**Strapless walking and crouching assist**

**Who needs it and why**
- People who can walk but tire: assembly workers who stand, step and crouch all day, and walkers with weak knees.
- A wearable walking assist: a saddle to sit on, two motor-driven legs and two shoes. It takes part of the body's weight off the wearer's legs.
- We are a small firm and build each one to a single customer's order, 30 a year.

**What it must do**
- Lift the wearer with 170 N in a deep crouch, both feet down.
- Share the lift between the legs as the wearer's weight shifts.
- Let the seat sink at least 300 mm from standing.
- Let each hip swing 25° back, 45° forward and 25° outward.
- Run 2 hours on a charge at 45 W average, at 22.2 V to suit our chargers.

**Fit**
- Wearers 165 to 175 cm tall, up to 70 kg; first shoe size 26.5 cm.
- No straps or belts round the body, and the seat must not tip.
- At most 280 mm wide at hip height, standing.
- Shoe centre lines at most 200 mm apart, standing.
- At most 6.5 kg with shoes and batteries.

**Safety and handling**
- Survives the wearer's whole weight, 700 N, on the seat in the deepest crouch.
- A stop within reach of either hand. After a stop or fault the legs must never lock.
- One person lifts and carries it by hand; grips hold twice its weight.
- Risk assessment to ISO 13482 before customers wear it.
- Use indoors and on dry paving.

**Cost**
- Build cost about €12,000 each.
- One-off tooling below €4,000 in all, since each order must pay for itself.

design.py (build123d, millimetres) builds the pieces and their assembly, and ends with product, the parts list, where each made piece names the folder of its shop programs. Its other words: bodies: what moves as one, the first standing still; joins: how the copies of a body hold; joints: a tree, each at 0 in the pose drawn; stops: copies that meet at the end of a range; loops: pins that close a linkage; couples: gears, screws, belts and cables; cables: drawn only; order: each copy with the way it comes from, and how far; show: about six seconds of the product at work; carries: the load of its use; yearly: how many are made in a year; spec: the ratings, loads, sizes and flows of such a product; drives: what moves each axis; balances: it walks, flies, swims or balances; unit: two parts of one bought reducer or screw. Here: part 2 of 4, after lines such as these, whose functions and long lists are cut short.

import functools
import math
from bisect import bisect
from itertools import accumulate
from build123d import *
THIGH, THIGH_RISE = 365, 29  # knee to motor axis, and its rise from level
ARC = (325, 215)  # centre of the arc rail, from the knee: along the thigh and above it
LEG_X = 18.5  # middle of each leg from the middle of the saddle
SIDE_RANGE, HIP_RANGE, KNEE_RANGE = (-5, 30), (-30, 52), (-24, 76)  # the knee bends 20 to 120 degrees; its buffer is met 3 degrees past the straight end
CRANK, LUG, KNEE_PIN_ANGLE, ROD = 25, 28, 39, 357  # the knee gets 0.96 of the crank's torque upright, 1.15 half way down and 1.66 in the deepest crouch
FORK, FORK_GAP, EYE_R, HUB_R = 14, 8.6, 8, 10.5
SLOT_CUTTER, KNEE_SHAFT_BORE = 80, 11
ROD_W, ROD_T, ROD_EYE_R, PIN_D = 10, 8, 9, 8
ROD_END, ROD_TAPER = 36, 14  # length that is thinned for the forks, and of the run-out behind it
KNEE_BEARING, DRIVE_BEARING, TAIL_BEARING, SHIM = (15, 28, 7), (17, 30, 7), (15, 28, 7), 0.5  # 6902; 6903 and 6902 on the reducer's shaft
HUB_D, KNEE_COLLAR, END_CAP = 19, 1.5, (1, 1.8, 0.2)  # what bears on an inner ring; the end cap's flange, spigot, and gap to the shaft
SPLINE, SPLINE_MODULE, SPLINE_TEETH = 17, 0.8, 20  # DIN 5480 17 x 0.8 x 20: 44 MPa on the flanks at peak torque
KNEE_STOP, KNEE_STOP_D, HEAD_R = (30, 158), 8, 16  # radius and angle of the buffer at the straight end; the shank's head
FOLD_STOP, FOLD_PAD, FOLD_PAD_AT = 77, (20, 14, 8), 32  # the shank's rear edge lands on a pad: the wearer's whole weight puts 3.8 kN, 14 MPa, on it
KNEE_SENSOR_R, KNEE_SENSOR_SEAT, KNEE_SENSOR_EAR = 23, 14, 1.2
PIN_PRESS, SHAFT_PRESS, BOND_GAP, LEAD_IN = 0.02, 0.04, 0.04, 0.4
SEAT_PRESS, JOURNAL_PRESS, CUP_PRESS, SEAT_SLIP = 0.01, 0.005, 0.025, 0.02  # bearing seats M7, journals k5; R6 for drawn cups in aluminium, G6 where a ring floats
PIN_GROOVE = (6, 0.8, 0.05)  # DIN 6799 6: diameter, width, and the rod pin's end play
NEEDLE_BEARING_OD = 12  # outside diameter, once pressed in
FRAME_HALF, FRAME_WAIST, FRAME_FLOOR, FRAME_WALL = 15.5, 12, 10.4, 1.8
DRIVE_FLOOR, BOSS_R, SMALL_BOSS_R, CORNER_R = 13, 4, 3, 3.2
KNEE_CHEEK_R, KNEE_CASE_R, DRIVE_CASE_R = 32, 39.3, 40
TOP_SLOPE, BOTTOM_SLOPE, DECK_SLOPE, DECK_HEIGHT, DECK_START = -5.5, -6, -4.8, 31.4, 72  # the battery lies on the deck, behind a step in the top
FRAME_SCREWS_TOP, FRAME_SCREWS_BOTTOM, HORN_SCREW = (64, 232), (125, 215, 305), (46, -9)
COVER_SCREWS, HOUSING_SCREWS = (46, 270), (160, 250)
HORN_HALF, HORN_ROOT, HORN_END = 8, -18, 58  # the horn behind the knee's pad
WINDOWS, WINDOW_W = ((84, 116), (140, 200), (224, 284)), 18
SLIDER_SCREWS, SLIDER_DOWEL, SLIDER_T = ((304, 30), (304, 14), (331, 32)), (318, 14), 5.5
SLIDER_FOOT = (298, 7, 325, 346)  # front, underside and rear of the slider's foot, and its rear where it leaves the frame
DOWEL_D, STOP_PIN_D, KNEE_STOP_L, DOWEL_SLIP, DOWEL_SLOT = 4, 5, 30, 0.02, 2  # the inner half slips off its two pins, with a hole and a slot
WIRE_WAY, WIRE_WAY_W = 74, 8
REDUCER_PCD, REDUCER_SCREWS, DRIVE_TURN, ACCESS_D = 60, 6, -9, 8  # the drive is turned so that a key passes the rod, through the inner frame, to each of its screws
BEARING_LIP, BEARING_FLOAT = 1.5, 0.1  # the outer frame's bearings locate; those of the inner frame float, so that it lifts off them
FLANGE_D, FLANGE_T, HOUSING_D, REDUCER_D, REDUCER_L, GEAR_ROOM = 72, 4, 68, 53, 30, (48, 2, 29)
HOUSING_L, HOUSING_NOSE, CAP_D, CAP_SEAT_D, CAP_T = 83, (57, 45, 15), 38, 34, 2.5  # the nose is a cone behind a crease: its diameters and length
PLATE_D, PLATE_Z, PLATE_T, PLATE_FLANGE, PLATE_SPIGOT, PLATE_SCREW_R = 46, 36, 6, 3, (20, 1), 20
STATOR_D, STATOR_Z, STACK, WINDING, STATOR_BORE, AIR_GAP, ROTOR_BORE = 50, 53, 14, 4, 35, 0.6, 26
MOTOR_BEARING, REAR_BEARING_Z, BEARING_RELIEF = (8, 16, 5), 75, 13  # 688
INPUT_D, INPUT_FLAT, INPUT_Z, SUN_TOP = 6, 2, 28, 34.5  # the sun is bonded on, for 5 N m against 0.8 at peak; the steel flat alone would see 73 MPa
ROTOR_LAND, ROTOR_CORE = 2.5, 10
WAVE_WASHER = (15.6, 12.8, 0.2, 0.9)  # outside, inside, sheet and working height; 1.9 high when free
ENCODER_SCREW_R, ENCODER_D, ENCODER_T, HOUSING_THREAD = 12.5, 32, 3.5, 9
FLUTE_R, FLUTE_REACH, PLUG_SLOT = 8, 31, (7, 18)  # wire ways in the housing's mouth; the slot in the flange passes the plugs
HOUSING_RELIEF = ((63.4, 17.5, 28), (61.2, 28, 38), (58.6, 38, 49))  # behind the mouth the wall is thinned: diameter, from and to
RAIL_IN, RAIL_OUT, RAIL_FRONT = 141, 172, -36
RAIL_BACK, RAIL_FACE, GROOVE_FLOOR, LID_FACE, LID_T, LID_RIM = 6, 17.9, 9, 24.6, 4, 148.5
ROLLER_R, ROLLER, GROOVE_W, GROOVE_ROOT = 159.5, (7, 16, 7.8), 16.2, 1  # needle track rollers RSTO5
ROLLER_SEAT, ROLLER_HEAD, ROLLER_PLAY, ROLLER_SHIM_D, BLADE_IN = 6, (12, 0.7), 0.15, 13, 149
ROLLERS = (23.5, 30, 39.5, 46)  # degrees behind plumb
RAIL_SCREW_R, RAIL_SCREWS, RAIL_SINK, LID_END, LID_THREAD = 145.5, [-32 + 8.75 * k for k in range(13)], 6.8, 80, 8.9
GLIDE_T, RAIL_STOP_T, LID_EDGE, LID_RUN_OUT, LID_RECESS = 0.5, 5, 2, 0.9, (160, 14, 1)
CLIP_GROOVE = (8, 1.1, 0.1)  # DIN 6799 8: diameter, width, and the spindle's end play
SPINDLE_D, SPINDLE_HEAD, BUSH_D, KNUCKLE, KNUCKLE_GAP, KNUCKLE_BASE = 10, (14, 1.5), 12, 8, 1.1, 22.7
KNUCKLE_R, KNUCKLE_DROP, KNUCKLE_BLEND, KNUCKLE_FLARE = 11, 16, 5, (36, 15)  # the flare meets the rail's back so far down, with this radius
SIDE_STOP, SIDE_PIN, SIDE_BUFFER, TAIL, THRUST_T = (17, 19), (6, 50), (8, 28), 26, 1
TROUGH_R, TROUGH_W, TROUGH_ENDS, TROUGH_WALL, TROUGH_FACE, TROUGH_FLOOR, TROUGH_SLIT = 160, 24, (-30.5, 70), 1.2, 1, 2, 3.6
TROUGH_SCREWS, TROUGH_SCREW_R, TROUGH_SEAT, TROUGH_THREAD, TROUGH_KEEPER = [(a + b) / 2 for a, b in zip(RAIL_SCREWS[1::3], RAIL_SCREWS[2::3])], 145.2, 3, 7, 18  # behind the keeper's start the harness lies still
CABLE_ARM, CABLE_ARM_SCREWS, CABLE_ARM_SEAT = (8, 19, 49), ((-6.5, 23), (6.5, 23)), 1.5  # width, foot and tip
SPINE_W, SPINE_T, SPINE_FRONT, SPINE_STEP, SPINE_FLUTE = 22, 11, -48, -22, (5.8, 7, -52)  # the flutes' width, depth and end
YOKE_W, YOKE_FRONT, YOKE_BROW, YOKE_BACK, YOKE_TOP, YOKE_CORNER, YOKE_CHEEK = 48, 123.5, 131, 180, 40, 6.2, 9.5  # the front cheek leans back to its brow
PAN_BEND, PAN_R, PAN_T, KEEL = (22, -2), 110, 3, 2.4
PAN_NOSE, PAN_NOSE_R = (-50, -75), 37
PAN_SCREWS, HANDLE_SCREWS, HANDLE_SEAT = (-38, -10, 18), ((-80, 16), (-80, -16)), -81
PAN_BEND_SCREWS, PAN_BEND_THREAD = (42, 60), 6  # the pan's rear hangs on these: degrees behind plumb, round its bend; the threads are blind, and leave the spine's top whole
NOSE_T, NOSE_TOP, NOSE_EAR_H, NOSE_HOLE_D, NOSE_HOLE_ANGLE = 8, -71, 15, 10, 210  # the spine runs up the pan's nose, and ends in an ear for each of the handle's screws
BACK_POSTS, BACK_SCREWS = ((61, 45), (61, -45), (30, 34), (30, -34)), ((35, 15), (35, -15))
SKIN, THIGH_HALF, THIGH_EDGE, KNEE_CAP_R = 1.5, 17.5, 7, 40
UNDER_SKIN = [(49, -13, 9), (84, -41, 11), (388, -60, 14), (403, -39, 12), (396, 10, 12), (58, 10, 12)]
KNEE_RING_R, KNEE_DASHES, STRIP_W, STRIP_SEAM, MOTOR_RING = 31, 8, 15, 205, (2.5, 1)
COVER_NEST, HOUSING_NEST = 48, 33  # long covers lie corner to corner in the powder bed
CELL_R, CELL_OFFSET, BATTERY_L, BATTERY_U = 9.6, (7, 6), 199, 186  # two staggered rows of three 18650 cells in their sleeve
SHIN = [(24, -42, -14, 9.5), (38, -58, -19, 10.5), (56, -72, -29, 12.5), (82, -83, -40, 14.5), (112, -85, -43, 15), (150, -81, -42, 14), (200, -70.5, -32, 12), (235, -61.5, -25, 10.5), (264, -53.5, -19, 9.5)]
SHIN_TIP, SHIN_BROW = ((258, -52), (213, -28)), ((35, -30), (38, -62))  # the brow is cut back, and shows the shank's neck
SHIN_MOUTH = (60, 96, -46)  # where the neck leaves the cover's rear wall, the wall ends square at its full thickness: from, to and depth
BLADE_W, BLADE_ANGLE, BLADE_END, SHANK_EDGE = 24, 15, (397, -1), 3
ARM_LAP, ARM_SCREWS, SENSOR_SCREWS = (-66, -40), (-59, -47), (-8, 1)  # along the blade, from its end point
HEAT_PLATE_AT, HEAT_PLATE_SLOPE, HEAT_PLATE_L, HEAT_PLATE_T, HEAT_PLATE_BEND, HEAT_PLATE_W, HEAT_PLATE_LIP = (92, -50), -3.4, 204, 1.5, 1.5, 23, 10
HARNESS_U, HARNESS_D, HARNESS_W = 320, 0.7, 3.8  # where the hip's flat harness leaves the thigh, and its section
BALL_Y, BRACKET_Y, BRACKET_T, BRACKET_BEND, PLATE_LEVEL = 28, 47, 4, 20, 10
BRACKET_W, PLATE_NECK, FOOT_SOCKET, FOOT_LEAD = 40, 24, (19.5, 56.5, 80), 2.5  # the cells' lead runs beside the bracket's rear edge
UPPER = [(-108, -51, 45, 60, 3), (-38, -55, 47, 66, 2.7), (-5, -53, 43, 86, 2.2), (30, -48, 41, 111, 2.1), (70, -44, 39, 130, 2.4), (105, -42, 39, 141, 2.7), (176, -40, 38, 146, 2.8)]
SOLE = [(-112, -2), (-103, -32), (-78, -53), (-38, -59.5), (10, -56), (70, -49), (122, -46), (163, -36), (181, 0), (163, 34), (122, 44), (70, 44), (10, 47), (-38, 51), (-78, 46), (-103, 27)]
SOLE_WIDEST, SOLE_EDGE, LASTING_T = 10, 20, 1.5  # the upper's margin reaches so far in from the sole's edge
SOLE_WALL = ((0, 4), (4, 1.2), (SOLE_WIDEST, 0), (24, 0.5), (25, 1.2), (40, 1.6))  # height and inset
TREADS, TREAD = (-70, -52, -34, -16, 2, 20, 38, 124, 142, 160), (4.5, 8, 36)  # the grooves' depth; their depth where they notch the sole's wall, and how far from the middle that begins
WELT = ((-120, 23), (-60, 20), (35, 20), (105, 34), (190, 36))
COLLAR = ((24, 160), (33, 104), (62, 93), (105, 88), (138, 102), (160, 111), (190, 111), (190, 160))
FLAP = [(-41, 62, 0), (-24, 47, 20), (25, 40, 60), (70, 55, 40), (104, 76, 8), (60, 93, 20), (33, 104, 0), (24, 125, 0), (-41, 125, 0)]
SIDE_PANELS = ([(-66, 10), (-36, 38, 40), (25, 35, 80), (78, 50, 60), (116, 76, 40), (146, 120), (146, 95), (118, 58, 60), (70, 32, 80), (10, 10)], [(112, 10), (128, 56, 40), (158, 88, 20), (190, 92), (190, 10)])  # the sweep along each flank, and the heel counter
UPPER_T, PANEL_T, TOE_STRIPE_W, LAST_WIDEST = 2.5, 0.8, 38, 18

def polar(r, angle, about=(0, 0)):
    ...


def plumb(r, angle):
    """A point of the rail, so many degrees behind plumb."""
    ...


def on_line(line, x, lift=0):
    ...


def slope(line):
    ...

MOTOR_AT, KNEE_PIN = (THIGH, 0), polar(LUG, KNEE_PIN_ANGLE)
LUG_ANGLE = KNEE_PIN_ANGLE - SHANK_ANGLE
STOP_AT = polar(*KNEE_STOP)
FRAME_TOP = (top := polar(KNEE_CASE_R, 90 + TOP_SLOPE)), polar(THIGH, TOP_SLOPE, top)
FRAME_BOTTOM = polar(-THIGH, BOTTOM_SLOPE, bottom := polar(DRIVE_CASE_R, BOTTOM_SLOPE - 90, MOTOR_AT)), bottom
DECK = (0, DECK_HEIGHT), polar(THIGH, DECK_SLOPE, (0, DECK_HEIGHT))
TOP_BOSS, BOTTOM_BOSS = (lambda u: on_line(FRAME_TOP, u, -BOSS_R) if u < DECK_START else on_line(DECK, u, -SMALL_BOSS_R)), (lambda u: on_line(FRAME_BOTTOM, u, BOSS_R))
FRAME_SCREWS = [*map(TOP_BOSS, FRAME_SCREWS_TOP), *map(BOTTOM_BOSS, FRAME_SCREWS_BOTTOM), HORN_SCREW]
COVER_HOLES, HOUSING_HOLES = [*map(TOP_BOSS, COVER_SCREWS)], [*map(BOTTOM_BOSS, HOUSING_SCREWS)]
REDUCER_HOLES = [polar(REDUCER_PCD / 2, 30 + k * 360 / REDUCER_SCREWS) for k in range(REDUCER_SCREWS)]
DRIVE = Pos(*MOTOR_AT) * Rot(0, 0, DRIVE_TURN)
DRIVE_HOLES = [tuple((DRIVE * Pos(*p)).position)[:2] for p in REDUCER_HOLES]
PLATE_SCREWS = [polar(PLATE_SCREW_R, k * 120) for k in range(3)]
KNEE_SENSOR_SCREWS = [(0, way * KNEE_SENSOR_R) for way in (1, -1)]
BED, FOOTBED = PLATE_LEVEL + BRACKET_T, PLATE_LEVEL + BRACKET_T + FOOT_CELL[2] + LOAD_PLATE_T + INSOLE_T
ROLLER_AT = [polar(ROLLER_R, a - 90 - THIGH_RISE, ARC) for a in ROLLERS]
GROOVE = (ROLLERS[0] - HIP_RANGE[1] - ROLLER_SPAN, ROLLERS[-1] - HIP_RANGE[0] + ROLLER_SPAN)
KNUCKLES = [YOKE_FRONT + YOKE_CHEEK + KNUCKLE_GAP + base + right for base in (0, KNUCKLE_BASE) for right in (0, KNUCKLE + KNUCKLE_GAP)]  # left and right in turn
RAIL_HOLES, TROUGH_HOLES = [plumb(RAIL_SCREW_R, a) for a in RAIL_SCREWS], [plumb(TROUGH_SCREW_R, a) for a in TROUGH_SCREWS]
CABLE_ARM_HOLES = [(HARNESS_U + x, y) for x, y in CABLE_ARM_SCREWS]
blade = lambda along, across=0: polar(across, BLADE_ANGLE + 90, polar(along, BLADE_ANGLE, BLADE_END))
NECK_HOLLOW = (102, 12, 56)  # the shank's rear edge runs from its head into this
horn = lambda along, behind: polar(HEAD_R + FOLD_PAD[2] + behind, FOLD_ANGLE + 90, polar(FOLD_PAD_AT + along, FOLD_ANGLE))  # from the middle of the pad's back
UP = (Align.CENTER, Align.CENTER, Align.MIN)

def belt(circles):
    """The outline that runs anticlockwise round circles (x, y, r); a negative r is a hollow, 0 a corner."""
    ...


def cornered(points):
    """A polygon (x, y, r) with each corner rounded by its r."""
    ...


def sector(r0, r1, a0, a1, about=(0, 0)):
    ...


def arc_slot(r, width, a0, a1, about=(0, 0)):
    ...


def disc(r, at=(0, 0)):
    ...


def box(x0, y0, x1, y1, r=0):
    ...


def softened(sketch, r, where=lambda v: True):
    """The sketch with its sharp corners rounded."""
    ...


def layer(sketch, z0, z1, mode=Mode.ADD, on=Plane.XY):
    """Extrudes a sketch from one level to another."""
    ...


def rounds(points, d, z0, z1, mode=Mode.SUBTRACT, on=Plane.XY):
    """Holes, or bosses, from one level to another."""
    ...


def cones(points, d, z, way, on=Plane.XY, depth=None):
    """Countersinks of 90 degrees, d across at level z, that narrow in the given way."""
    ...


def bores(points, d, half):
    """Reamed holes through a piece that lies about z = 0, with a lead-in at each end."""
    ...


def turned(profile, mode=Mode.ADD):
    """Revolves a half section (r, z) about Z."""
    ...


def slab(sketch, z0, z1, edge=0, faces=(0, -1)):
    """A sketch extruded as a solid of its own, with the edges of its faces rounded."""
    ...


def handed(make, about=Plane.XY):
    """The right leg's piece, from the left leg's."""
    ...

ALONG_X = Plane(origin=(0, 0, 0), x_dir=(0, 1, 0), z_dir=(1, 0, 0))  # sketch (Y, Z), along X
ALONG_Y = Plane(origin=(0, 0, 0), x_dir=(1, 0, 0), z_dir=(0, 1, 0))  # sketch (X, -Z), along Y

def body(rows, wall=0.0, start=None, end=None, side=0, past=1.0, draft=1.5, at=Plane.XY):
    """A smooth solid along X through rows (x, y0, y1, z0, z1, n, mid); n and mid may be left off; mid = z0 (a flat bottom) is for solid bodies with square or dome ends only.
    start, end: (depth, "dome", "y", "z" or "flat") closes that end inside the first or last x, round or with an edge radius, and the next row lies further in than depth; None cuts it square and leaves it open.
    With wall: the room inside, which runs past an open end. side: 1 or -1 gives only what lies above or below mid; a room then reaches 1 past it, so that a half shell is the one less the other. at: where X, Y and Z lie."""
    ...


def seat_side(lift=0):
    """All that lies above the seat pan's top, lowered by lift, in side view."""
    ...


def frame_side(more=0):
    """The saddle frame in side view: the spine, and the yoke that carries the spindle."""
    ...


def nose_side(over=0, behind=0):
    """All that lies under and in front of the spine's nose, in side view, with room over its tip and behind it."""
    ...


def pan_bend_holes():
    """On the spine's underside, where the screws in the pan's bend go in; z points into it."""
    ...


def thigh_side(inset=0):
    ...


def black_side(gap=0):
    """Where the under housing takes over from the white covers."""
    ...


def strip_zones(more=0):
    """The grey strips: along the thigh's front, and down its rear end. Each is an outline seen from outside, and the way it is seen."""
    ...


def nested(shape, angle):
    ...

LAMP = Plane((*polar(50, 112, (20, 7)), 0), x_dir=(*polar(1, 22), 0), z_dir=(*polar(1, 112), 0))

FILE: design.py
def make_strip(k):
    (outline, seen, depth), flange = strip_zones(-0.15)[k], strip_zones(1.5)[k][0]
    with BuildPart() as strip:
        add(slab(thigh_side() - thigh_side(SKIN + 0.5), -10, 10) & seen * slab(outline, *depth))
        add(slab(thigh_side(SKIN) - thigh_side(SKIN + 1), -10, 10) & seen * slab(flange, *depth))  # bonded under the covers' edges
        if k == 0:
            layer(box(-12, -3, 12, 3, 2.5), -8, 3, Mode.SUBTRACT, LAMP)
            add(slab(thigh_side(-1) - thigh_side(0.5), -10, 10) & seen * slab(box(STRIP_SEAM, -10, STRIP_SEAM + 1, 10), *depth), mode=Mode.SUBTRACT)  # the seam across it
            layer(thigh_side(SKIN) & box(BATTERY_U - BATTERY_L / 2 - 3, 0, BATTERY_U - BATTERY_L / 2 + 20, 90), -10, 10, Mode.SUBTRACT)  # over the battery's front end
    return strip.part


make_front_strip, make_rear_strip = functools.partial(make_strip, 0), functools.partial(make_strip, 1)


def make_lamp():
    with BuildPart() as lamp:
        layer(box(-11.9, -2.9, 11.9, 2.9, 2.4), -6, -0.5)
        layer(box(-4, -2.9, 3, 2.9), -10, -6)  # its socket
        layer(box(-2, -2.1, 3, 2.1), -9.4, -6.6, Mode.SUBTRACT)
    return lamp.part


def make_lamp_plug():
    with BuildPart() as plug:
        layer(box(-2, -2.11, 7, 2.11), -9.41, -6.59)  # a friction lock holds it
    return plug.part


POWER_BUTTON = Plane((*polar(13, -31, (395.5, -49.5)), 0), x_dir=(0, 0, 1), z_dir=(*polar(1, -31), 0))
CHARGE_JACK = Plane((345, -70.9, 0), x_dir=(0, 0, 1), z_dir=(*polar(1, -94.1), 0))


@functools.cache
def under_housing():
    side = lambda inset: belt([(x, y, r - inset) for x, y, r in UNDER_SKIN])
    with BuildPart() as housing:
        add(slab(side(0), -THIGH_HALF, THIGH_HALF, THIGH_EDGE + 1))
        add(slab(side(SKIN), SKIN - THIGH_HALF, THIGH_HALF - SKIN, THIGH_EDGE + 1 - SKIN), mode=Mode.SUBTRACT)
        layer(black_side(), -20, 20, Mode.INTERSECT)
        layer(box(36, HORN_ROOT - 0.5, 50, 0), -FRAME_WAIST - 2, FRAME_WAIST + 2, Mode.SUBTRACT)  # the frame and its horn pass here
        layer(box(36, -32, 47.5, 0), -HORN_HALF - 0.5, HORN_HALF + 0.5, Mode.SUBTRACT)
        rounds([MOTOR_AT], FLANGE_D + 1.4, 5, 20)
        for way, seat in ((1, FRAME_WAIST), (-1, FRAME_WAIST + HEAT_PLATE_T)):
            rounds(HOUSING_HOLES, 9, way * seat, way * (THIGH_HALF - 1), Mode.ADD)
            rounds(HOUSING_HOLES, 3.4, way * 5, way * 20)
            rounds(HOUSING_HOLES, 6.2, way * FRAME_HALF, way * 20)
            layer(belt([(104, -27, 5), (366, -47, 5)]), way * (THIGH_HALF - 0.7), way * 20, Mode.SUBTRACT)  # the long flute
            layer(cornered([(74, -4), (74.8, -4), (88.8, -43), (88, -43)]), way * (THIGH_HALF - 0.7), way * 20, Mode.SUBTRACT)  # seam behind the nose
        for seat, d in ((POWER_BUTTON, 12.2), (CHARGE_JACK, 8.2)):
            rounds([(0, 0)], d + 4.5, -2, 0.6, Mode.ADD, seat)
            rounds([(0, 0)], d, -4, 4, on=seat)
    return housing.part


make_under_housing_left = lambda: nested(under_housing(), HOUSING_NEST)
make_under_housing_right = lambda: nested(under_housing().mirror(Plane.XY), HOUSING_NEST)


# ---- Shank covers
def shank_side(more=0):
    """The shank in side view: crank lug, head, neck, the bow inside the white cover, and the blade."""
    half, end = BLADE_W / 2, ARM_LAP[1]
    circles = [(*polar(LUG, LUG_ANGLE), EYE_R), (0, 0, HEAD_R), (-3, -40, -22), (100, -7, 72), (*blade(-200, 100 - half), 100), (*blade(end - 4, 4 - half), 4), (*blade(end - 4, half - 4), 4), (*blade(-205, half + 100), -100), (*NECK_HOLLOW[:2], -NECK_HOLLOW[2]), (0, 0, HEAD_R)]
    return belt([(x, y, r + more) for x, y, r in circles])


@functools.cache
def shin_shell():
    rows = lambda wall: [(s, front + wall, rear - wall, wall - half, half - wall, 3.2 + s / 200, 0.7) for s, front, rear, half in SHIN if not wall or 50 < s < 210]
    with BuildPart() as shell:
        add(body(rows(0), draft=0))
        add(body(rows(SKIN), draft=0), mode=Mode.SUBTRACT)
        (s0, t0), (s1, t1) = SHIN_TIP
        layer(cornered([(s0 - 3, t0 - 12), (s0 + 2, t0 + 4, 5), (s1, t1), (s1 - 22, t1 + 12), (290, 0), (290, -70)]), -20, 20, Mode.SUBTRACT)
        layer(disc(KNEE_CAP_R + 8) + cornered([*SHIN_BROW, (0, SHIN_BROW[1][1]), (0, SHIN_BROW[0][1])]), -20, 20, Mode.SUBTRACT)
    return shell.part


def shin_half(side):
    with BuildPart() as half:
        add(shin_shell())
        layer(box(0, -100, 280, 0), 0, -side * 20, Mode.SUBTRACT)
        add(slab(shank_side(0.2), -FORK / 2 - 0.1, FORK / 2 + 0.1, SHANK_EDGE), mode=Mode.SUBTRACT)
        start, end, depth = SHIN_MOUTH
        layer(box(start, depth, end, 0), -FORK / 2 - 0.1, FORK / 2 + 0.1, Mode.SUBTRACT)
    return half.part


make_shin_cover_left_half, make_shin_cover_right_half = functools.partial(shin_half, 1), functools.partial(shin_half, -1)


# ---- Shoe
@functools.cache
def last(wall=0):
    """The shoe's last; with a wall, the room inside the upper, or a skin over it if that is negative."""
    rows = [(x, y0, y1, -4, top, n, LAST_WIDEST) for x, y0, y1, top, n in UPPER]
    return body(rows, wall, start=(48, "dome"), end=(44, "z"), draft=0)


def last_plan(wall=0, z=LAST_WIDEST):
    return Sketch((Pos(0, 0, -z) * last(wall) & box(-200, -100, 200, 100)).faces())


def side_cut(points, mode=Mode.SUBTRACT, y=(-70, 70)):
    """Cuts across the shoe by an outline in side view."""
    return layer(cornered(list(points)), -y[1], -y[0], mode, Plane.XZ)


BRACKET_GAP = (-BRACKET_W / 2 - 0.5, BRACKET_W / 2 + FOOT_LEAD)  # where the bracket and its lead leave the shoe
ABOVE_WELT = [WELT[0], *[(*p, 80) for p in WELT[1:-1]], WELT[-1], (190, 170), (-120, 170)]


@functools.cache
def make_shoe_upper_left():
    """Lasted: its margin is turned in under the filler. It is cemented to the sole there and up the sole's wall, on 17,000 mm2 in all."""
    with BuildPart() as upper:
        for panel in SIDE_PANELS:
            add(last(-PANEL_T) & Plane.XZ * slab(cornered(panel), -70, 70))
        side_cut(ABOVE_WELT, Mode.INTERSECT)
        add(last())
        side_cut([(-120, BED - LASTING_T), (190, BED - LASTING_T), (190, 170), (-120, 170)], Mode.INTERSECT)
        side_cut([*COLLAR[:2], *[(*p, 30) for p in COLLAR[2:-2]], *COLLAR[-2:]])
        add(last(UPPER_T) & slab(box(-120, -70, 190, 70), BED, 170), mode=Mode.SUBTRACT)
        layer(sole_plan(SOLE_EDGE), 0, BED + 1, Mode.SUBTRACT)
        layer(belt([(172.5, 102, 3), (177, 117, 6)]) - disc(3.5, (177, 117)), -7, 7, on=Plane.XZ)  # pull loop
        layer(box(BRACKET_GAP[0], 10, BRACKET_GAP[1], 60), 0, FOOTBED + 3, Mode.SUBTRACT)
    return upper.part


@functools.cache
def make_instep_flap_left():
    with BuildPart() as flap:
        add(last(-2.5))
        side_cut(FLAP, Mode.INTERSECT)
        layer(cornered([(-60, 70), (-60, 42), (10, 42), (50, 30), (120, 30), (120, 70)]), 0, 150, Mode.SUBTRACT)
        add(last(), mode=Mode.SUBTRACT)
    return flap.part


@functools.cache
def make_toe_panel_left():
    half = TOE_STRIPE_W / 2
    with BuildPart() as panel:
        add(last(-1.2))
        side_cut([(-130, 24), (-30, 24), (-30, 100), (-130, 100)], Mode.INTERSECT)
        layer(cornered([(-120, 2 - half + 2), (-70, 2 - half), (FLAP[0][0] - 0.3, -half - 5), (FLAP[0][0] - 0.3, half + 5), (-70, 2 + half), (-120, half)]), 0, 110, Mode.INTERSECT)
        add(last(), mode=Mode.SUBTRACT)
    return panel.part


def sole_plan(inset=0):
    points = [Vector(35 + (x - 35) * (1 - inset / 146), y * (1 - inset / 48)) for x, y in SOLE]
    return Sketch([Face(Wire([Edge.make_spline(points, periodic=True)]))])


@functools.cache
def make_sole_left():
    outside = BRACKET_Y + BRACKET_T + 0.3
    with BuildPart() as sole:
        add(Solid.make_loft([Pos(0, 0, z) * sole_plan(inset).wire() for z, inset in SOLE_WALL], ruled=True))
        side_cut(ABOVE_WELT)
        side_cut([(-116, SOLE_WIDEST - 0.5), (-66, 0, 120), (-30, 0), (-30, -5), (-116, -5)])  # toe spring
        side_cut([(50, -1), (98, 7, 6), (108, -1)])  # arch
        for x in TREADS:
            side_cut([(x - 2.5, -1), (x - 1.5, TREAD[0]), (x + 1.5, TREAD[0]), (x + 2.5, -1)])
        for x in TREADS[:-1]:
            for way in (1, -1):
                side_cut([(x - 3.5, -1), (x - 2, TREAD[1]), (x + 2, TREAD[1]), (x + 3.5, -1)], y=sorted((way * TREAD[2], way * 70)))
        layer(last_plan(), BED - LASTING_T, 50, Mode.SUBTRACT)  # a cup for the upper, whose margin and the foot plate lie flush with the bed
        layer(sole_plan(SOLE_EDGE + 0.5), BED - LASTING_T, BED)
        layer(foot_plate_side(0.3), PLATE_LEVEL, BED, Mode.SUBTRACT)
        layer(cornered([(10, PLATE_LEVEL), (outside, PLATE_LEVEL, BRACKET_BEND + BRACKET_T), (outside, 40), (10, 40)]), *BRACKET_GAP, Mode.SUBTRACT, ALONG_X)
    return sole.part


make_shoe_upper_right, make_instep_flap_right, make_toe_panel_right, make_sole_right = (handed(make, Plane.XZ) for make in (make_shoe_upper_left, make_instep_flap_left, make_toe_panel_left, make_sole_left))


# ---- Saddle frame and spindle
def side_stops():
    return [(SIDE_STOP[1], way * SIDE_STOP[0]) for way in (1, -1)]


def spine_flute():
    width, _, end = SPINE_FLUTE
    r = PAN_R - SPINE_T / 2
    return belt([(SPINE_FRONT + 6, PAN_BEND[1] - r, width / 2), (*PAN_BEND, r + width / 2), (*polar(r, end, PAN_BEND), width / 2), (*PAN_BEND, width / 2 - r)])


def yoke_section():
    """Across the frame, where the slim spine blends into the yoke."""
    half = [(-130, SPINE_W / 2), (SPINE_STEP, SPINE_W / 2, KNUCKLE_BLEND), (SPINE_STEP, YOKE_W / 2), (YOKE_TOP + 1, YOKE_W / 2)]
    return cornered(half + [(y, -z, *r) for y, z, *r in half[::-1]])


def nose_hole():
    """On the front of the spine's nose, where the stop button's lead goes through; z points into it."""
    return Plane((*polar(PAN_NOSE_R, NOSE_HOLE_ANGLE, PAN_NOSE), 0), x_dir=(0, 0, 1), z_dir=(*polar(-1, NOSE_HOLE_ANGLE), 0))


def make_saddle_frame():
    low, nose = PAN_BEND[1] - PAN_R, nose_side() & seat_side()
    with BuildPart() as frame:
        layer(frame_side(), -YOKE_W / 2, YOKE_W / 2)
        layer(yoke_section(), -70, 190, Mode.INTERSECT, ALONG_X)
        layer(nose, -SPINE_W / 2, SPINE_W / 2)
        layer(nose & box(-100, NOSE_TOP - NOSE_EAR_H, HANDLE_SEAT, NOSE_TOP), -YOKE_W / 2, YOKE_W / 2)
        rounds(HANDLE_SCREWS, 3.2, -100, HANDLE_SEAT, on=ALONG_X)
        rounds([(0, 0)], NOSE_HOLE_D, -1, SPINE_T + 2, on=nose_hole())
        for way in (1, -1):
            layer(spine_flute(), way * (SPINE_W / 2 - SPINE_FLUTE[1]), way * SPINE_W, Mode.SUBTRACT)
        rounds([(0, 0)], SPINDLE_D, 120, 185, on=ALONG_X)
        cones([(0, 0)], SPINDLE_D + 2 * LEAD_IN, YOKE_BACK, -1, ALONG_X, LEAD_IN)
        rounds(side_stops(), SIDE_PIN[0] - PIN_PRESS, 120, 185, on=ALONG_X)
        cones(side_stops(), SIDE_PIN[0] + 2 * LEAD_IN, YOKE_BACK, -1, ALONG_X, LEAD_IN + PIN_PRESS / 2)
        rounds([(x, 0) for x in PAN_SCREWS], 4, low - 1, low + SPINE_T + 1, on=ALONG_Y)
        for hole in pan_bend_holes():
            rounds([(0, 0)], 3, -1, PAN_BEND_THREAD, on=hole)
            rounds([(0, 0)], 2.5, -1, PAN_BEND_THREAD + 1.3, on=hole)
        rounds(BACK_SCREWS, 3, 120, YOKE_BROW + 8, on=ALONG_X)
        rounds(BACK_SCREWS, 2.5, 120, YOKE_BROW + 9.3, on=ALONG_X)
    return frame.part


def make_spindle(stock=0):
    """Hardened and ground; headed at the rear, with a groove for an E-clip in front of the yoke. Stock is left for grinding."""
    r, length, (root, width, play), (head, high) = SPINDLE_D / 2 - 0.01 + stock, YOKE_BACK - YOKE_FRONT, CLIP_GROOVE, SPINDLE_HEAD
    with BuildPart() as spindle:
        turned([(0, -high), (head / 2 - 0.3, -high), (head / 2, 0.3 - high), (head / 2, 0), (r, 0), (r, length + play), (root / 2, length + play), (root / 2, length + play + width), (r, length + play + width),
                (r, length + 2.5 - stock), (r - 0.5 - stock, length + 3), (0, length + 3)])
    return spindle.part


def ring(outside, bore, length):
    with BuildPart() as piece:
        Cylinder(outside / 2, length, align=UP)
        if bore:
            Cylinder(bore / 2, length, align=UP, mode=Mode.SUBTRACT)
    return piece.part


def make_dowel():
    with BuildPart() as piece:
        Cylinder(DOWEL_D / 2, 2 * FRAME_WAIST, align=UP)
        chamfer(piece.edges().filter_by(GeomType.CIRCLE), DOWEL_D / 12)
    return piece.part


def hardened_pin(d, length):
    """ISO 8734; its lead of 15 degrees is at z = 0."""
    r = d / 2
    with BuildPart() as piece:
        turned([(0, 0), (r - 0.8 * math.tan(math.radians(15)), 0), (r, 0.8), (r, length, 0.4), (0, length)])
    return piece.part


# ---- Arc rail
def tail_faces():
    """Across the tail: the faces that meet the buffers at the ends of the side swing."""
    (p, q), r = SIDE_STOP, SIDE_BUFFER[0] / 2
    inward, outward = (math.radians(abs(a)) for a in SIDE_RANGE)
    return round(r + q * math.sin(outward) - p * math.cos(outward), 1), round(p * math.cos(inward) - q * math.sin(inward) - r, 1)


def nosed(arc):
    """The rail's front end is rounded more below than above."""
    return softened(softened(arc, 13, lambda v: v.X < 0 and v.Y < -130), 4, lambda v: v.X < 0)


def rail_side(knuckles):
    """The rail in side view, with a finger for each knuckle; a gusset carries a finger that stands beside the arc."""
    root, (front, rear) = -KNUCKLE_DROP, knuckles
    arc = nosed(sector(RAIL_IN, RAIL_OUT, RAIL_FRONT - 90, 0) & box(-200, -200, 200, root))
    start = [plumb(RAIL_IN + 9, 65), (front, -math.sqrt(RAIL_IN**2 - front**2) - 3)] if front < RAIL_IN else [(front - 3.1, root - 9), (front - 3.1, root), (front, root, 3.05)]
    end = [(rear + KNUCKLE, root - 4, 20), plumb(RAIL_OUT - 0.5, 75)] if rear + KNUCKLE > RAIL_OUT else [(rear + KNUCKLE, root, KNUCKLE_BLEND), (rear + KNUCKLE + 5.5, root), (rear, root - 9)]
    side = arc + cornered([*start, (front, TAIL), (front + KNUCKLE, TAIL), (front + KNUCKLE, root, KNUCKLE_BLEND), (rear, root, KNUCKLE_BLEND), (rear, TAIL), (rear + KNUCKLE, TAIL), *end])
    return softened(side, 20, lambda v: abs(v.X - front) < 0.01 and v.Y < root) if front < RAIL_IN else side


def knuckle_section(tailed):
    """Across a finger: a round eye that flares into the rail on both sides. The rear one has a tail, which meets the side buffers."""
    (drop, blend), (tail_in, tail_out), r = KNUCKLE_FLARE, tail_faces(), KNUCKLE_BLEND
    neck = math.sqrt((KNUCKLE_R + r) ** 2 - (tail_in - r) ** 2) + 0.1
    top = [(neck, tail_in - r, -r), (TAIL, tail_in, 0), (TAIL, tail_out, 0), (r, tail_out + 2 * r, -2 * r)] if tailed else []
    return belt([(-drop - 4, RAIL_BACK, 0), (-drop, RAIL_BACK - blend, -blend), (0, 0, KNUCKLE_R), *top, (r - KNUCKLE_DROP + 1, RAIL_FACE - r, r), (-drop - 4, RAIL_FACE, 0)])


def rail_groove(less=0):
    return arc_slot(ROLLER_R, GROOVE_W - 2 * less, GROOVE[0] - 90, GROOVE[1] - 90)


def make_rail_stop():
    """Fills the groove's round end."""
    with BuildPart() as stop:
        layer(disc(GROOVE_W / 2 - 0.05) & box(GROOVE_W / 2 - RAIL_STOP_T, -9, 9, 9), 0, 5)
    return stop.part

def rail(knuckles, section=knuckle_section, rooted=True):
    with BuildPart() as piece:
        layer(box(-200, -200, 200, KNUCKLE_BLEND - KNUCKLE_DROP), RAIL_BACK, RAIL_FACE)
        for x, tailed in zip(knuckles, (False, True)):
            layer(section(tailed), x, x + KNUCKLE, on=ALONG_X)
        layer(rail_side(knuckles), -20, 30, Mode.INTERSECT)
        add(slab(rail_groove(0 if rooted else GROOVE_ROOT), GROOVE_FLOOR, 30, GROOVE_ROOT * rooted, (0,)), mode=Mode.SUBTRACT)
        rounds(RAIL_HOLES, 3.4, -20, 30)
        cones(RAIL_HOLES, RAIL_SINK, RAIL_BACK, 1)
        rounds(TROUGH_HOLES, 3, 0, RAIL_BACK + TROUGH_THREAD)
        rounds(TROUGH_HOLES, 2.5, 0, RAIL_BACK + TROUGH_THREAD + LID_RUN_OUT)
        rounds([(0, 0)], BUSH_D, 120, 180, on=ALONG_X)
    return piece.part


def make_rail_left():
    return rail(KNUCKLES[0::2])


make_rail_right = handed(lambda: rail(KNUCKLES[1::2]))
HARNESS_RUNS = [TROUGH_R + way * (TROUGH_W / 2 - TROUGH_WALL - HARNESS_D / 2 - 0.2) for way in (-1, 1)]  # radii of the loop's two runs


def make_cable_trough_left():
    """Open toward the rail's back, which shuts it. The harness is wider than the slit that the arm runs in, and leaves at the rear end."""
    (first, last_one), inner, still = (a - 90 for a in TROUGH_ENDS), TROUGH_R - TROUGH_W / 2 + TROUGH_WALL, HARNESS_D + 0.5
    arm = THIGH_RISE - 90 + math.degrees((HARNESS_U - ARC[0]) / RAIL_OUT)
    with BuildPart() as trough:
        layer(arc_slot(TROUGH_R, TROUGH_W, first, last_one), TROUGH_FACE, RAIL_BACK)
        rounds(TROUGH_HOLES, 8, TROUGH_FACE, RAIL_BACK, Mode.ADD)
        layer(arc_slot(TROUGH_R, TROUGH_W - 2 * TROUGH_WALL, first, last_one), TROUGH_FLOOR, RAIL_BACK, Mode.SUBTRACT)
        layer(sector(TROUGH_R, 180, arm - HIP_RANGE[1] - 2.5, arm - HIP_RANGE[0] + 2.5), TROUGH_SLIT, RAIL_BACK, Mode.SUBTRACT)
        layer(sector(inner + still, inner + still + TROUGH_WALL, TROUGH_KEEPER - 90, last_one + 2.2), TROUGH_FLOOR, RAIL_BACK)
        layer(sector(inner, inner + still, last_one - 1, last_one + 6), TROUGH_FLOOR, RAIL_BACK, Mode.SUBTRACT)
        rounds(TROUGH_HOLES, 3.4, 0, RAIL_BACK)
        rounds(TROUGH_HOLES, 6.2, 0, TROUGH_SEAT)
    return trough.part


make_cable_trough_right = handed(make_cable_trough_left)
CABLE_ARM_FACES = [LEG_X - FRAME_WAIST - z for z in (RAIL_BACK - 0.2, TROUGH_SLIT + 0.2)]  # from the inner frame's face


def make_cable_arm():
    """Its foot lies on z = 0. The harness is stuck into its groove, and folds forward at its tip."""
    (width, foot, tip), (near, far), reach = CABLE_ARM, CABLE_ARM_FACES, CABLE_ARM_SCREWS[1][0] + 4
    with BuildPart() as arm:
        layer(box(-reach, foot, reach, foot + 8, 3.9), 0, far)
        layer(box(-width / 2, foot, width / 2, tip, 1), near, far)
        layer(box(-HARNESS_W / 2 - 0.2, 0, HARNESS_W / 2 + 0.2, 60), 0, near + HARNESS_D + 0.2, Mode.SUBTRACT)
        rounds(CABLE_ARM_SCREWS, 3.4, 0, far)
        rounds(CABLE_ARM_SCREWS, 6.2, CABLE_ARM_SEAT, far)
    return arm.part


def lid_side():
    return softened(nosed(sector(RAIL_IN, RAIL_OUT, RAIL_FRONT - 90, LID_END - 90)), 4)


def make_rail_lid_left():
    """Closes the rail: the slider's blade runs between the two, and leaves by the slit underneath."""
    with BuildPart() as lid:
        add(slab(lid_side(), RAIL_FACE, LID_FACE + LID_T, LID_EDGE, (-1,)))
        layer(arc_slot(*LID_RECESS[:2], RAIL_FRONT - 85, LID_END - 95), LID_FACE + LID_T - LID_RECESS[2], 30, Mode.SUBTRACT)
        layer(sector(LID_RIM, 190, RAIL_FRONT - 95, 0), 0, LID_FACE, Mode.SUBTRACT)
        rounds(RAIL_HOLES, 3, 0, RAIL_FACE + LID_THREAD)
        rounds(RAIL_HOLES, 2.5, 0, RAIL_FACE + LID_THREAD + LID_RUN_OUT)
    return lid.part


make_rail_lid_right = handed(make_rail_lid_left)


def slider_side():
    front, bottom, rear, heel = SLIDER_FOOT
    at = lambda r, a: (*polar(r, a - 90 - THIGH_RISE, ARC), 4.5)
    first, last_one, inner, outer = ROLLERS[0] - 1, ROLLERS[-1] + 1, BLADE_IN + 4.5, RAIL_OUT - 4
    return belt([(front + 4, bottom + 4, 4), (rear - 4, bottom + 4, 4), (heel + 3.5, 35, -6.2), at(outer, last_one), at(inner, last_one), (*ARC, -BLADE_IN), at(inner, first), at(outer, first - 1), (front + 4, 33, 4)])


def make_slider():
    with BuildPart() as slider:
        layer(slider_side(), -SLIDER_T / 2, SLIDER_T / 2)
        rounds(ROLLER_AT, ROLLER_SEAT, -5, 5)
        rounds([SLIDER_DOWEL], DOWEL_D, -5, 5)
        rounds(SLIDER_SCREWS, 4.5, -5, 5)
    return slider.part


def glide_side():
    a0, a1 = (a - 90 - THIGH_RISE for a in (ROLLERS[0] - 1.8, ROLLERS[-1] + 1.8))
    return softened(sector(BLADE_IN + 0.1, RAIL_OUT - 0.1, a0, a1, ARC), 2)


def make_glide_pad():
    with BuildPart() as pad:
        layer(glide_side(), 0, GLIDE_T)
        rounds(ROLLER_AT, ROLLER_SHIM_D + 0.5, -1, 1)
    return pad.part


def make_roller_pin(stock=0):
    """Hardened and ground: the needles run on it, between its head and a shim. It is pressed into the slider up to its shoulder. Stock is left for grinding."""
    r, seat, race, (head, high) = (ROLLER_SEAT + PIN_PRESS) / 2, SLIDER_T - 0.2, ROLLER[0] / 2 - 0.005 + stock, ROLLER_HEAD
    neck = GLIDE_T + ROLLER[2] + ROLLER_PLAY
    with BuildPart() as piece:
        turned([(0, -seat), (r - 0.3, -seat), (r + stock, 0.3 + stock - seat), (r + stock, 0), (race, 0), (race, neck), (head / 2, neck), (head / 2, neck + high - 0.2), (head / 2 - 0.2, neck + high), (0, neck + high)])
    return piece.part


# ---- Thigh frame: two milled halves round the rod
def thigh_frame_side():
    front, tip = SLIDER_FOOT[0], FOLD_PAD[0] / 2 - 1
    hollow = lambda line, u, r: (*polar(abs(r), slope(line) + math.copysign(90, r), on_line(line, u)), -abs(r))
    return belt([(0, 0, KNEE_CHEEK_R), (*horn(-1, -4.3), -4), (*horn(tip, 2.7), 3), hollow(FRAME_BOTTOM, HORN_END, -6), (*MOTOR_AT, DRIVE_CASE_R), (front, 32, 4.5), hollow(DECK, front - 9, 4),
                 hollow(DECK, DECK_START + 5, CORNER_R), (*on_line(FRAME_TOP, DECK_START - 3, -BOSS_R), BOSS_R), (0, 0, KNEE_CASE_R), (*polar(33.6, 152), 6)])


@functools.cache
def thigh_room():
    """The room for rod and cranks, with the screws' bosses standing in it; open where the shank swings."""
    hollow = lambda line, u, way: (*polar(CORNER_R + FRAME_WALL, slope(line) + 90 * way, on_line(line, u)), CORNER_R)
    run = lambda line, boss, r, places, way: [c for u in places for c in (hollow(line, u - (r + 3.6) * way, way), (*boss(u), -r), hollow(line, u + (r + 3.6) * way, way))]
    (low_screw, high_screw), (low_cover, high_cover) = FRAME_SCREWS_TOP, COVER_SCREWS
    below = run(FRAME_BOTTOM, BOTTOM_BOSS, BOSS_R, sorted(FRAME_SCREWS_BOTTOM + HOUSING_SCREWS), 1)
    above = [*run(DECK, TOP_BOSS, SMALL_BOSS_R, (high_cover, high_screw), -1), (*polar(FRAME_WALL - 4, DECK_SLOPE - 90, on_line(DECK, DECK_START + 7)), -4),
             (*TOP_BOSS(low_screw), -BOSS_R), hollow(FRAME_TOP, low_screw - 9, -1), *run(FRAME_TOP, TOP_BOSS, BOSS_R, [low_cover], -1)[1:]]
    neck = polar(6 - FRAME_WALL, DECK_SLOPE + 90, on_line(DECK, 320.6))
    root = [(*horn(30, 0), 0), (*horn(-FOLD_PAD[0] / 2, 2), -2), (*on_line(FRAME_BOTTOM, HORN_SCREW[0] - 2, FRAME_WALL - 6), -6)]
    return belt([(-55, -50, 0), *root, *below, (*MOTOR_AT, DRIVE_CASE_R - FRAME_WALL), (*neck, -6), *above, (0, 0, KNEE_CASE_R - FRAME_WALL), (*polar(38.6, 148), -1), (-55, 30, 0)])


def slider_seat():
    return box(SLIDER_FOOT[0] - 0.05, -4, SLIDER_FOOT[3] + 0.5, 60, CORNER_R)


def frame_pin_holes(outer):
    """Place, reamed size and level of the mouth."""
    if outer:
        return (STOP_AT, STOP_PIN_D - PIN_PRESS, FRAME_FLOOR), (SLIDER_DOWEL, DOWEL_D - PIN_PRESS, SLIDER_T)
    return [(STOP_AT, STOP_PIN_D + DOWEL_SLIP, FRAME_FLOOR)]


def frame_seats(outer):
    """Each bearing's place and diameter, and its seat's diameter and floor."""
    play, room = (-SEAT_PRESS, 0) if outer else (SEAT_SLIP, BEARING_FLOAT)
    return [(centre, outside, outside + play, FORK / 2 + SHIM + width + room) for centre, (_, outside, width) in (((0, 0), KNEE_BEARING), (MOTOR_AT, DRIVE_BEARING if outer else TAIL_BEARING))]


def thigh_frame(outer):
    middle = lambda u: (u, (on_line(DECK, u)[1] + on_line(FRAME_BOTTOM, u)[1]) / 2, WINDOW_W / 2)
    with BuildPart() as frame:
        layer(thigh_frame_side(), 0, FRAME_WAIST)
        layer(thigh_room(), 0, FRAME_FLOOR, Mode.SUBTRACT)
        layer(box(KNEE_CHEEK_R, -40, HORN_END, HORN_ROOT), HORN_HALF, FRAME_WAIST, Mode.SUBTRACT)
        if outer:  # the drive's seat, with room for the heads of its screws and a gap for its leads
            rounds([MOTOR_AT], FLANGE_D + 1, FRAME_WAIST, FRAME_HALF, Mode.ADD)
            rounds([MOTOR_AT], REDUCER_PCD + 8.6, 0, DRIVE_FLOOR)
            rounds(DRIVE_HOLES, 4.5, 0, FRAME_HALF)
            layer(DRIVE * box(-45, -PLUG_SLOT[1] / 2, 1 - REDUCER_D / 2, PLUG_SLOT[1] / 2, CORNER_R), FRAME_WAIST, FRAME_HALF, Mode.SUBTRACT)
            layer(softened(belt([(*p, BOSS_R) for p in KNEE_SENSOR_SCREWS]) + disc(KNEE_BEARING[1] / 2 + 4), CORNER_R), FRAME_WAIST, KNEE_SENSOR_SEAT)
            rounds(KNEE_SENSOR_SCREWS, 3, 0, FRAME_HALF)
            layer(slider_seat(), 0, SLIDER_T, Mode.SUBTRACT)
        for centre, outside, seat, floor in frame_seats(outer):
            rounds([centre], outside + 6, FORK / 2 + SHIM, FRAME_HALF, Mode.ADD)
            rounds([centre], seat, 0, floor)
            rounds([centre], outside - 2 * BEARING_LIP, 0, FRAME_HALF)  # the lip that the ring stops on; at the drive it takes the reducer's pilot
            cones([centre], seat + 2 * LEAD_IN, FORK / 2 + SHIM, 1, depth=LEAD_IN)
        for ends in WINDOWS:
            layer(belt([middle(u) for u in ends]), 0, FRAME_HALF, Mode.SUBTRACT)
        rounds([STOP_AT], STOP_PIN_D + 6, FRAME_WAIST, FRAME_HALF - 1.5, Mode.ADD)
        for at, d, mouth in frame_pin_holes(outer):
            rounds([at], d, 0, FRAME_HALF)
            cones([at], d + 2 * LEAD_IN, mouth, 1)
        if not outer:
            u, v = on_line(FRAME_BOTTOM, WIRE_WAY)
            layer(box(u - WIRE_WAY_W / 2, v - 6, u + WIRE_WAY_W / 2, v + 6), 0, FRAME_FLOOR - 1.4, Mode.SUBTRACT)
            layer(belt([(*polar(way * DOWEL_SLOT / 2, slope((STOP_AT, SLIDER_DOWEL)), SLIDER_DOWEL), DOWEL_D / 2 + DOWEL_SLIP) for way in (1, -1)]), 0, FRAME_HALF, Mode.SUBTRACT)
            rounds(CABLE_ARM_HOLES, 3, 0, FRAME_HALF)
            rounds(DRIVE_HOLES, ACCESS_D, 0, FRAME_HALF)
        rounds(FRAME_SCREWS, 3 if outer else 3.4, 0, FRAME_HALF)
        rounds(HOUSING_HOLES, 3, 0, FRAME_HALF)
        rounds(COVER_HOLES, 3.4 if outer else 3, 0, FRAME_HALF)
        rounds(SLIDER_SCREWS, 4 if outer else 4.5, 0, FRAME_HALF)
    return frame.part


make_outer_frame_left, make_inner_frame_right = functools.partial(thigh_frame, True), functools.partial(thigh_frame, False)
make_outer_frame_right, make_inner_frame_left = handed(make_outer_frame_left), handed(make_inner_frame_right)


# ---- Crank and rod
CRANK_SLOT, LUG_SLOT = (100, 190), (LUG_ANGLE - 50, LUG_ANGLE + 10)


def fork(angles):
    """The slot for the rod's eye, as a side cutter leaves it going round the hub."""
    layer(arc_slot(HUB_R + SLOT_CUTTER / 2, SLOT_CUTTER, *angles), -FORK_GAP / 2, FORK_GAP / 2, Mode.SUBTRACT)


def spline(root, tip, play=0):
    """The shaft's teeth in section, with straight flanks of 30 degrees."""
    pitch, half = SPLINE_MODULE * SPLINE_TEETH / 2, math.pi * SPLINE_MODULE / 4 + play
    flank = lambda r: math.degrees((half - (r - pitch) * math.tan(math.radians(30))) / r)
    return [polar(r, k * 360 / SPLINE_TEETH + way * flank(r)) for k in range(SPLINE_TEETH) for r, way in ((root / 2, -1), (tip / 2, -1), (tip / 2, 1), (root / 2, 1))]


CRANK_BORE = SPLINE - 2 * SPLINE_MODULE
CRANK_SPLINE = spline(CRANK_BORE, SPLINE, 0.02)


def make_crank():
    with BuildPart() as crank:
        layer(belt([(0, 0, 13), (-CRANK, 0, EYE_R)]), -FORK / 2, FORK / 2)
        rounds([(0, 0)], HUB_D, -FORK / 2 - SHIM, FORK / 2 + SHIM, Mode.ADD)  # is clamped between the two inner rings
        fork(CRANK_SLOT)
        layer(cornered(CRANK_SPLINE), -FORK, FORK, Mode.SUBTRACT)
        bores([(0, 0)], CRANK_BORE, FORK / 2 + SHIM)
        bores([(-CRANK, 0)], PIN_D, FORK / 2)
    return crank.part


def make_rod():
    """Narrow and thin at its ends, where it lies in the forks."""
    half = [(0, ROD_T / 2), (ROD_END, ROD_T / 2), (ROD_END + ROD_TAPER, ROD_W / 2), (ROD - ROD_END - ROD_TAPER, ROD_W / 2), (ROD - ROD_END, ROD_T / 2), (ROD, ROD_T / 2)]
    bar = cornered([(x, -y) for x, y in half] + half[::-1])
    with BuildPart() as rod:
        layer(softened(bar + disc(ROD_EYE_R) + disc(ROD_EYE_R, (ROD, 0)), 8), -ROD_T / 2, ROD_T / 2)
        layer(bar & box(ROD_END + ROD_TAPER + 1, -ROD_W, ROD - ROD_END - ROD_TAPER - 1, ROD_W), -ROD_W / 2, ROD_W / 2)
        bores([(0, 0), (ROD, 0)], NEEDLE_BEARING_OD - CUP_PRESS, ROD_T / 2)
    return rod.part


def make_rod_pin():
    """A hardened hinge pin; its head bears on z = 0, and an E-clip holds it behind the fork."""
    r, (root, width, play) = PIN_D / 2 - 0.005, PIN_GROOVE
    groove, tip = -FORK - play, -FORK - 2
    with BuildPart() as piece:
        turned([(0, tip), (r - 0.4, tip), (r, tip + 0.4), (r, groove - width), (root / 2, groove - width), (root / 2, groove), (r, groove), (r, 0), (5, 0), (5, 0.8), (4.8, 1), (0, 1)])
    return piece.part


def make_fold_pad():
    """Its back lies on z = 0."""
    return block(FOLD_PAD, 1)


def make_knee_sensor():
    """Bridges the outer knee bearing, and reads the magnet in the knee shaft."""
    ear, boss = KNEE_SENSOR_SEAT + KNEE_SENSOR_EAR, KNEE_BEARING[1] / 2 + 3.3
    with BuildPart() as sensor:
        layer(belt([(*p, BOSS_R - 0.5) for p in KNEE_SENSOR_SCREWS]), KNEE_SENSOR_SEAT, ear)
        layer(disc(boss + 1.7) & box(-7, -30, 7, 30), KNEE_SENSOR_SEAT, FRAME_HALF + 1.5)
        rounds([(0, 0)], 2 * boss, 0, FRAME_HALF + 0.1)
        rounds(KNEE_SENSOR_SCREWS, 3.2, 0, 20)
    return sensor.part


def make_knee_magnet():
    """In its carrier, whose collar bears on z = 0."""
    r = (KNEE_SHAFT_BORE - BOND_GAP) / 2
    with BuildPart() as magnet:
        turned([(0, -4), (r - 0.4, -4), (r, -3.6), (r, 0), (r + 1, 0), (r + 1, 0.5), (0, 0.5)])
    return magnet.part


def make_knee_shaft(stock=0):
    """Hollow; pressed into the shank up to its collar, which bears on the outer bearing. Stock is left for grinding."""
    r, seat, end = (KNEE_BEARING[0] + JOURNAL_PRESS) / 2, (KNEE_BEARING[0] + SHAFT_PRESS) / 2, FORK / 2 + SHIM + KNEE_BEARING[2]
    face, step = FORK / 2 + SHIM, [] if stock else [(r, -FORK / 2), (seat, -FORK / 2)]
    with BuildPart() as shaft:
        turned([(KNEE_SHAFT_BORE / 2, -end), (r - 0.5, -end), (r + stock, 0.5 + stock - end), *step, (r + stock if stock else seat, face - KNEE_COLLAR), (HUB_D / 2, face - KNEE_COLLAR), (HUB_D / 2, face), (r + stock, face),
                (r + stock, end - 0.5 - stock), (r - 0.5, end), (KNEE_SHAFT_BORE / 2, end)])
    return shaft.part


def bearing_inner(bore, outside, width):
    return ring(bore + 0.32 * (outside - bore), bore, width)


def bearing_outer(bore, outside, width):
    with BuildPart() as piece:
        add(ring(outside, bore + 0.37 * (outside - bore), width))
        chamfer([e for e in piece.edges().filter_by(GeomType.CIRCLE) if e.radius > outside / 2 - 0.1], 0.3)
    return piece.part


# ---- Motor and reducer, along Z from the thigh frame's outer face
PLATE_TOP = PLATE_Z + PLATE_T
HOUSING_OUTSIDE = [(HOUSING_D / 2 - 0.5, FLANGE_T), (HOUSING_D / 2, FLANGE_T + 0.5), (HOUSING_D / 2, 24, 120), (HOUSING_NOSE[0] / 2, HOUSING_L - HOUSING_NOSE[2], 3),
                   (HOUSING_NOSE[1] / 2, HOUSING_L, 3), (CAP_D / 2 + 0.5, HOUSING_L)]
HOUSING_INSIDE = [(CAP_SEAT_D / 2 + 0.4, HOUSING_L), (CAP_SEAT_D / 2, HOUSING_L - 0.4), (CAP_SEAT_D / 2, HOUSING_L - 6), (21, HOUSING_L - 6), (24.2, HOUSING_L - 10), (24.2, STATOR_Z + STACK), ((STATOR_D + BOND_GAP) / 2, STATOR_Z + STACK),
                  ((STATOR_D + BOND_GAP) / 2, STATOR_Z - 0.6), (STATOR_D / 2 + 0.4, STATOR_Z - 1), (REDUCER_D / 2, STATOR_Z - 1), (REDUCER_D / 2, FLANGE_T + 0.5), (REDUCER_D / 2 + 0.5, FLANGE_T)]


def make_motor_housing(fluted=True):
    with BuildPart() as housing:
        turned(HOUSING_OUTSIDE + HOUSING_INSIDE)
        for d, start, end in HOUSING_RELIEF:
            rounds([(0, 0)], d, start, end)
        if fluted:
            rounds([polar(FLUTE_REACH - FLUTE_R, k * 360 / REDUCER_SCREWS) for k in range(REDUCER_SCREWS)], 2 * FLUTE_R, 0, HOUSING_RELIEF[0][1])
        rounds(REDUCER_HOLES, 4, 0, FLANGE_T + HOUSING_THREAD)
        rounds(REDUCER_HOLES, 3.3, 0, FLANGE_T + HOUSING_THREAD + 1.5)
    return housing.part


def make_motor_cap():
    """Bonded into the housing's end, so that its bearing seat keeps its size; the rotor's outer bearing slides in it, against a wave washer."""
    r, seat, floor, top = (CAP_SEAT_D - BOND_GAP) / 2, (MOTOR_BEARING[1] + SEAT_SLIP) / 2, REAR_BEARING_Z + MOTOR_BEARING[2] + WAVE_WASHER[3], HOUSING_L + CAP_T
    with BuildPart() as cap:
        turned([(0, floor + 2), (BEARING_RELIEF / 2, floor + 2), (BEARING_RELIEF / 2, floor), (seat, floor), (seat, REAR_BEARING_Z + 0.6), (seat + 0.6, REAR_BEARING_Z), (seat + 3, REAR_BEARING_Z), (seat + 3, HOUSING_L - 6), (r - 0.5, HOUSING_L - 6),
                (r, HOUSING_L - 5.5), (r, HOUSING_L), (CAP_D / 2, HOUSING_L), (CAP_D / 2, top, 2), (0, top)])
    return cap.part


def make_wave_washer():
    outside, inside, sheet, height = WAVE_WASHER
    wave = lambda d: Edge.make_spline([(*polar(d / 2, a), (height - sheet) / 2 * (1 + math.cos(math.radians(3 * a)))) for a in range(0, 360, 10)], periodic=True)
    with BuildPart() as washer:
        extrude(Face.make_surface_from_curves(wave(inside), wave(outside)), amount=sheet, dir=(0, 0, 1))
    return washer.part


ENCODER_SCREWS = [(0, way * ENCODER_SCREW_R) for way in (1, -1)]


def make_bearing_plate():
    """Screwed to the reducer, so that rotor, encoder and reducer go into the housing, and come out, as one."""
    r, hub, seat, floor = PLATE_D / 2, ENCODER_D / 2, (MOTOR_BEARING[1] - SEAT_PRESS) / 2, PLATE_TOP - MOTOR_BEARING[2]
    spigot, nose, face = PLATE_SPIGOT[0] / 2 - 0.01, PLATE_Z - PLATE_SPIGOT[1], PLATE_Z + PLATE_FLANGE
    with BuildPart() as plate:
        turned([(BEARING_RELIEF / 2, nose), (spigot - 0.3, nose), (spigot, nose + 0.3), (spigot, PLATE_Z), (r, PLATE_Z), (r, face - 0.3), (r - 0.3, face), (hub, face), (hub, PLATE_TOP - 0.3), (hub - 0.3, PLATE_TOP),
                (seat + 0.4, PLATE_TOP), (seat, PLATE_TOP - 0.4), (seat, floor), (BEARING_RELIEF / 2, floor)])
        rounds(ENCODER_SCREWS, 3, 0, 50)
        rounds(PLATE_SCREWS, 3.4, 0, 50)
    return plate.part


def make_rotor_shaft():
    """Steel; the rotor is bonded on two lands, against a collar."""
    r, drum, start, end = (MOTOR_BEARING[0] + JOURNAL_PRESS) / 2, (ROTOR_BORE - BOND_GAP) / 2, STATOR_Z - 2, STATOR_Z + STACK + 2
    journal, tip, small = PLATE_TOP - MOTOR_BEARING[2], REAR_BEARING_Z + MOTOR_BEARING[2], (INPUT_D - BOND_GAP) / 2
    core = ROTOR_CORE / 2 - 0.02
    with BuildPart() as shaft:
        turned([(0, INPUT_Z), (small - 0.4, INPUT_Z), (small, INPUT_Z + 0.4), (small, journal - 0.5), (r - 0.4, journal - 0.5), (r, journal - 0.1), (r, PLATE_TOP), (core, PLATE_TOP), (core, start), (drum - 0.4, start), (drum, start + 0.4),
                (drum, start + ROTOR_LAND), (core, start + ROTOR_LAND), (core, end - ROTOR_LAND), (drum, end - ROTOR_LAND), (drum, end), (drum + 1, end), (drum + 1, end + 1), (core, end + 1), (core, REAR_BEARING_Z - 0.2), (r, REAR_BEARING_Z - 0.2), (r, tip - 0.4), (r - 0.4, tip), (0, tip)])
        layer(box(INPUT_FLAT - BOND_GAP / 2, -5, 5, 5), 0, SUN_TOP + 0.5, Mode.SUBTRACT)  # drives the sun gear
    return shaft.part


def make_stator():
    with BuildPart() as stack:
        rounds([(0, 0)], STATOR_D, STATOR_Z, STATOR_Z + STACK, Mode.ADD)
        rounds([(0, 0)], STATOR_BORE, 0, 90)
        with Locations((0, 0, STATOR_Z + STACK / 2)), PolarLocations(STATOR_BORE / 2, 18):
            Box(2.4, 1.2, STACK, mode=Mode.SUBTRACT)
    return stack.part


def make_stator_winding():
    inner, outer = STATOR_BORE / 2 + 1.3, STATOR_D / 2 - 1.6
    with BuildPart() as winding:
        turned([(inner, 0), (outer, 0), (outer, WINDING - 1.2), (outer - 1.2, WINDING), (inner + 1.2, WINDING), (inner, WINDING - 1.2)])
        with Locations((0, 0, WINDING)), PolarLocations((inner + outer) / 2, 18):
            Box(7, 0.8, WINDING * 1.5, mode=Mode.SUBTRACT)
    return winding.part


def make_hall_board():
    with BuildPart() as board:
        layer(sector(STATOR_BORE / 2 + 0.4, 23, 190, 295), STATOR_Z - WINDING - 1.2, STATOR_Z - WINDING)
    return board.part


def make_rotor():
    r = STATOR_BORE / 2 - AIR_GAP
    with BuildPart() as rotor:
        rounds([(0, 0)], 2 * r, STATOR_Z - 2, STATOR_Z + STACK + 2, Mode.ADD)
        rounds([(0, 0)], ROTOR_BORE, 0, 90)
        with Locations((0, 0, STATOR_Z + STACK / 2)), PolarLocations(r, 20):
            Box(4, 0.5, STACK + 4, mode=Mode.SUBTRACT)
    return rotor.part


def make_encoder_reader():
    with BuildPart() as reader:
        rounds([(0, 0)], ENCODER_D, PLATE_TOP, PLATE_TOP + ENCODER_T, Mode.ADD)
        rounds([(0, 0)], 17, 0, 90)
        rounds(ENCODER_SCREWS, 3.2, 0, 90)
    return reader.part
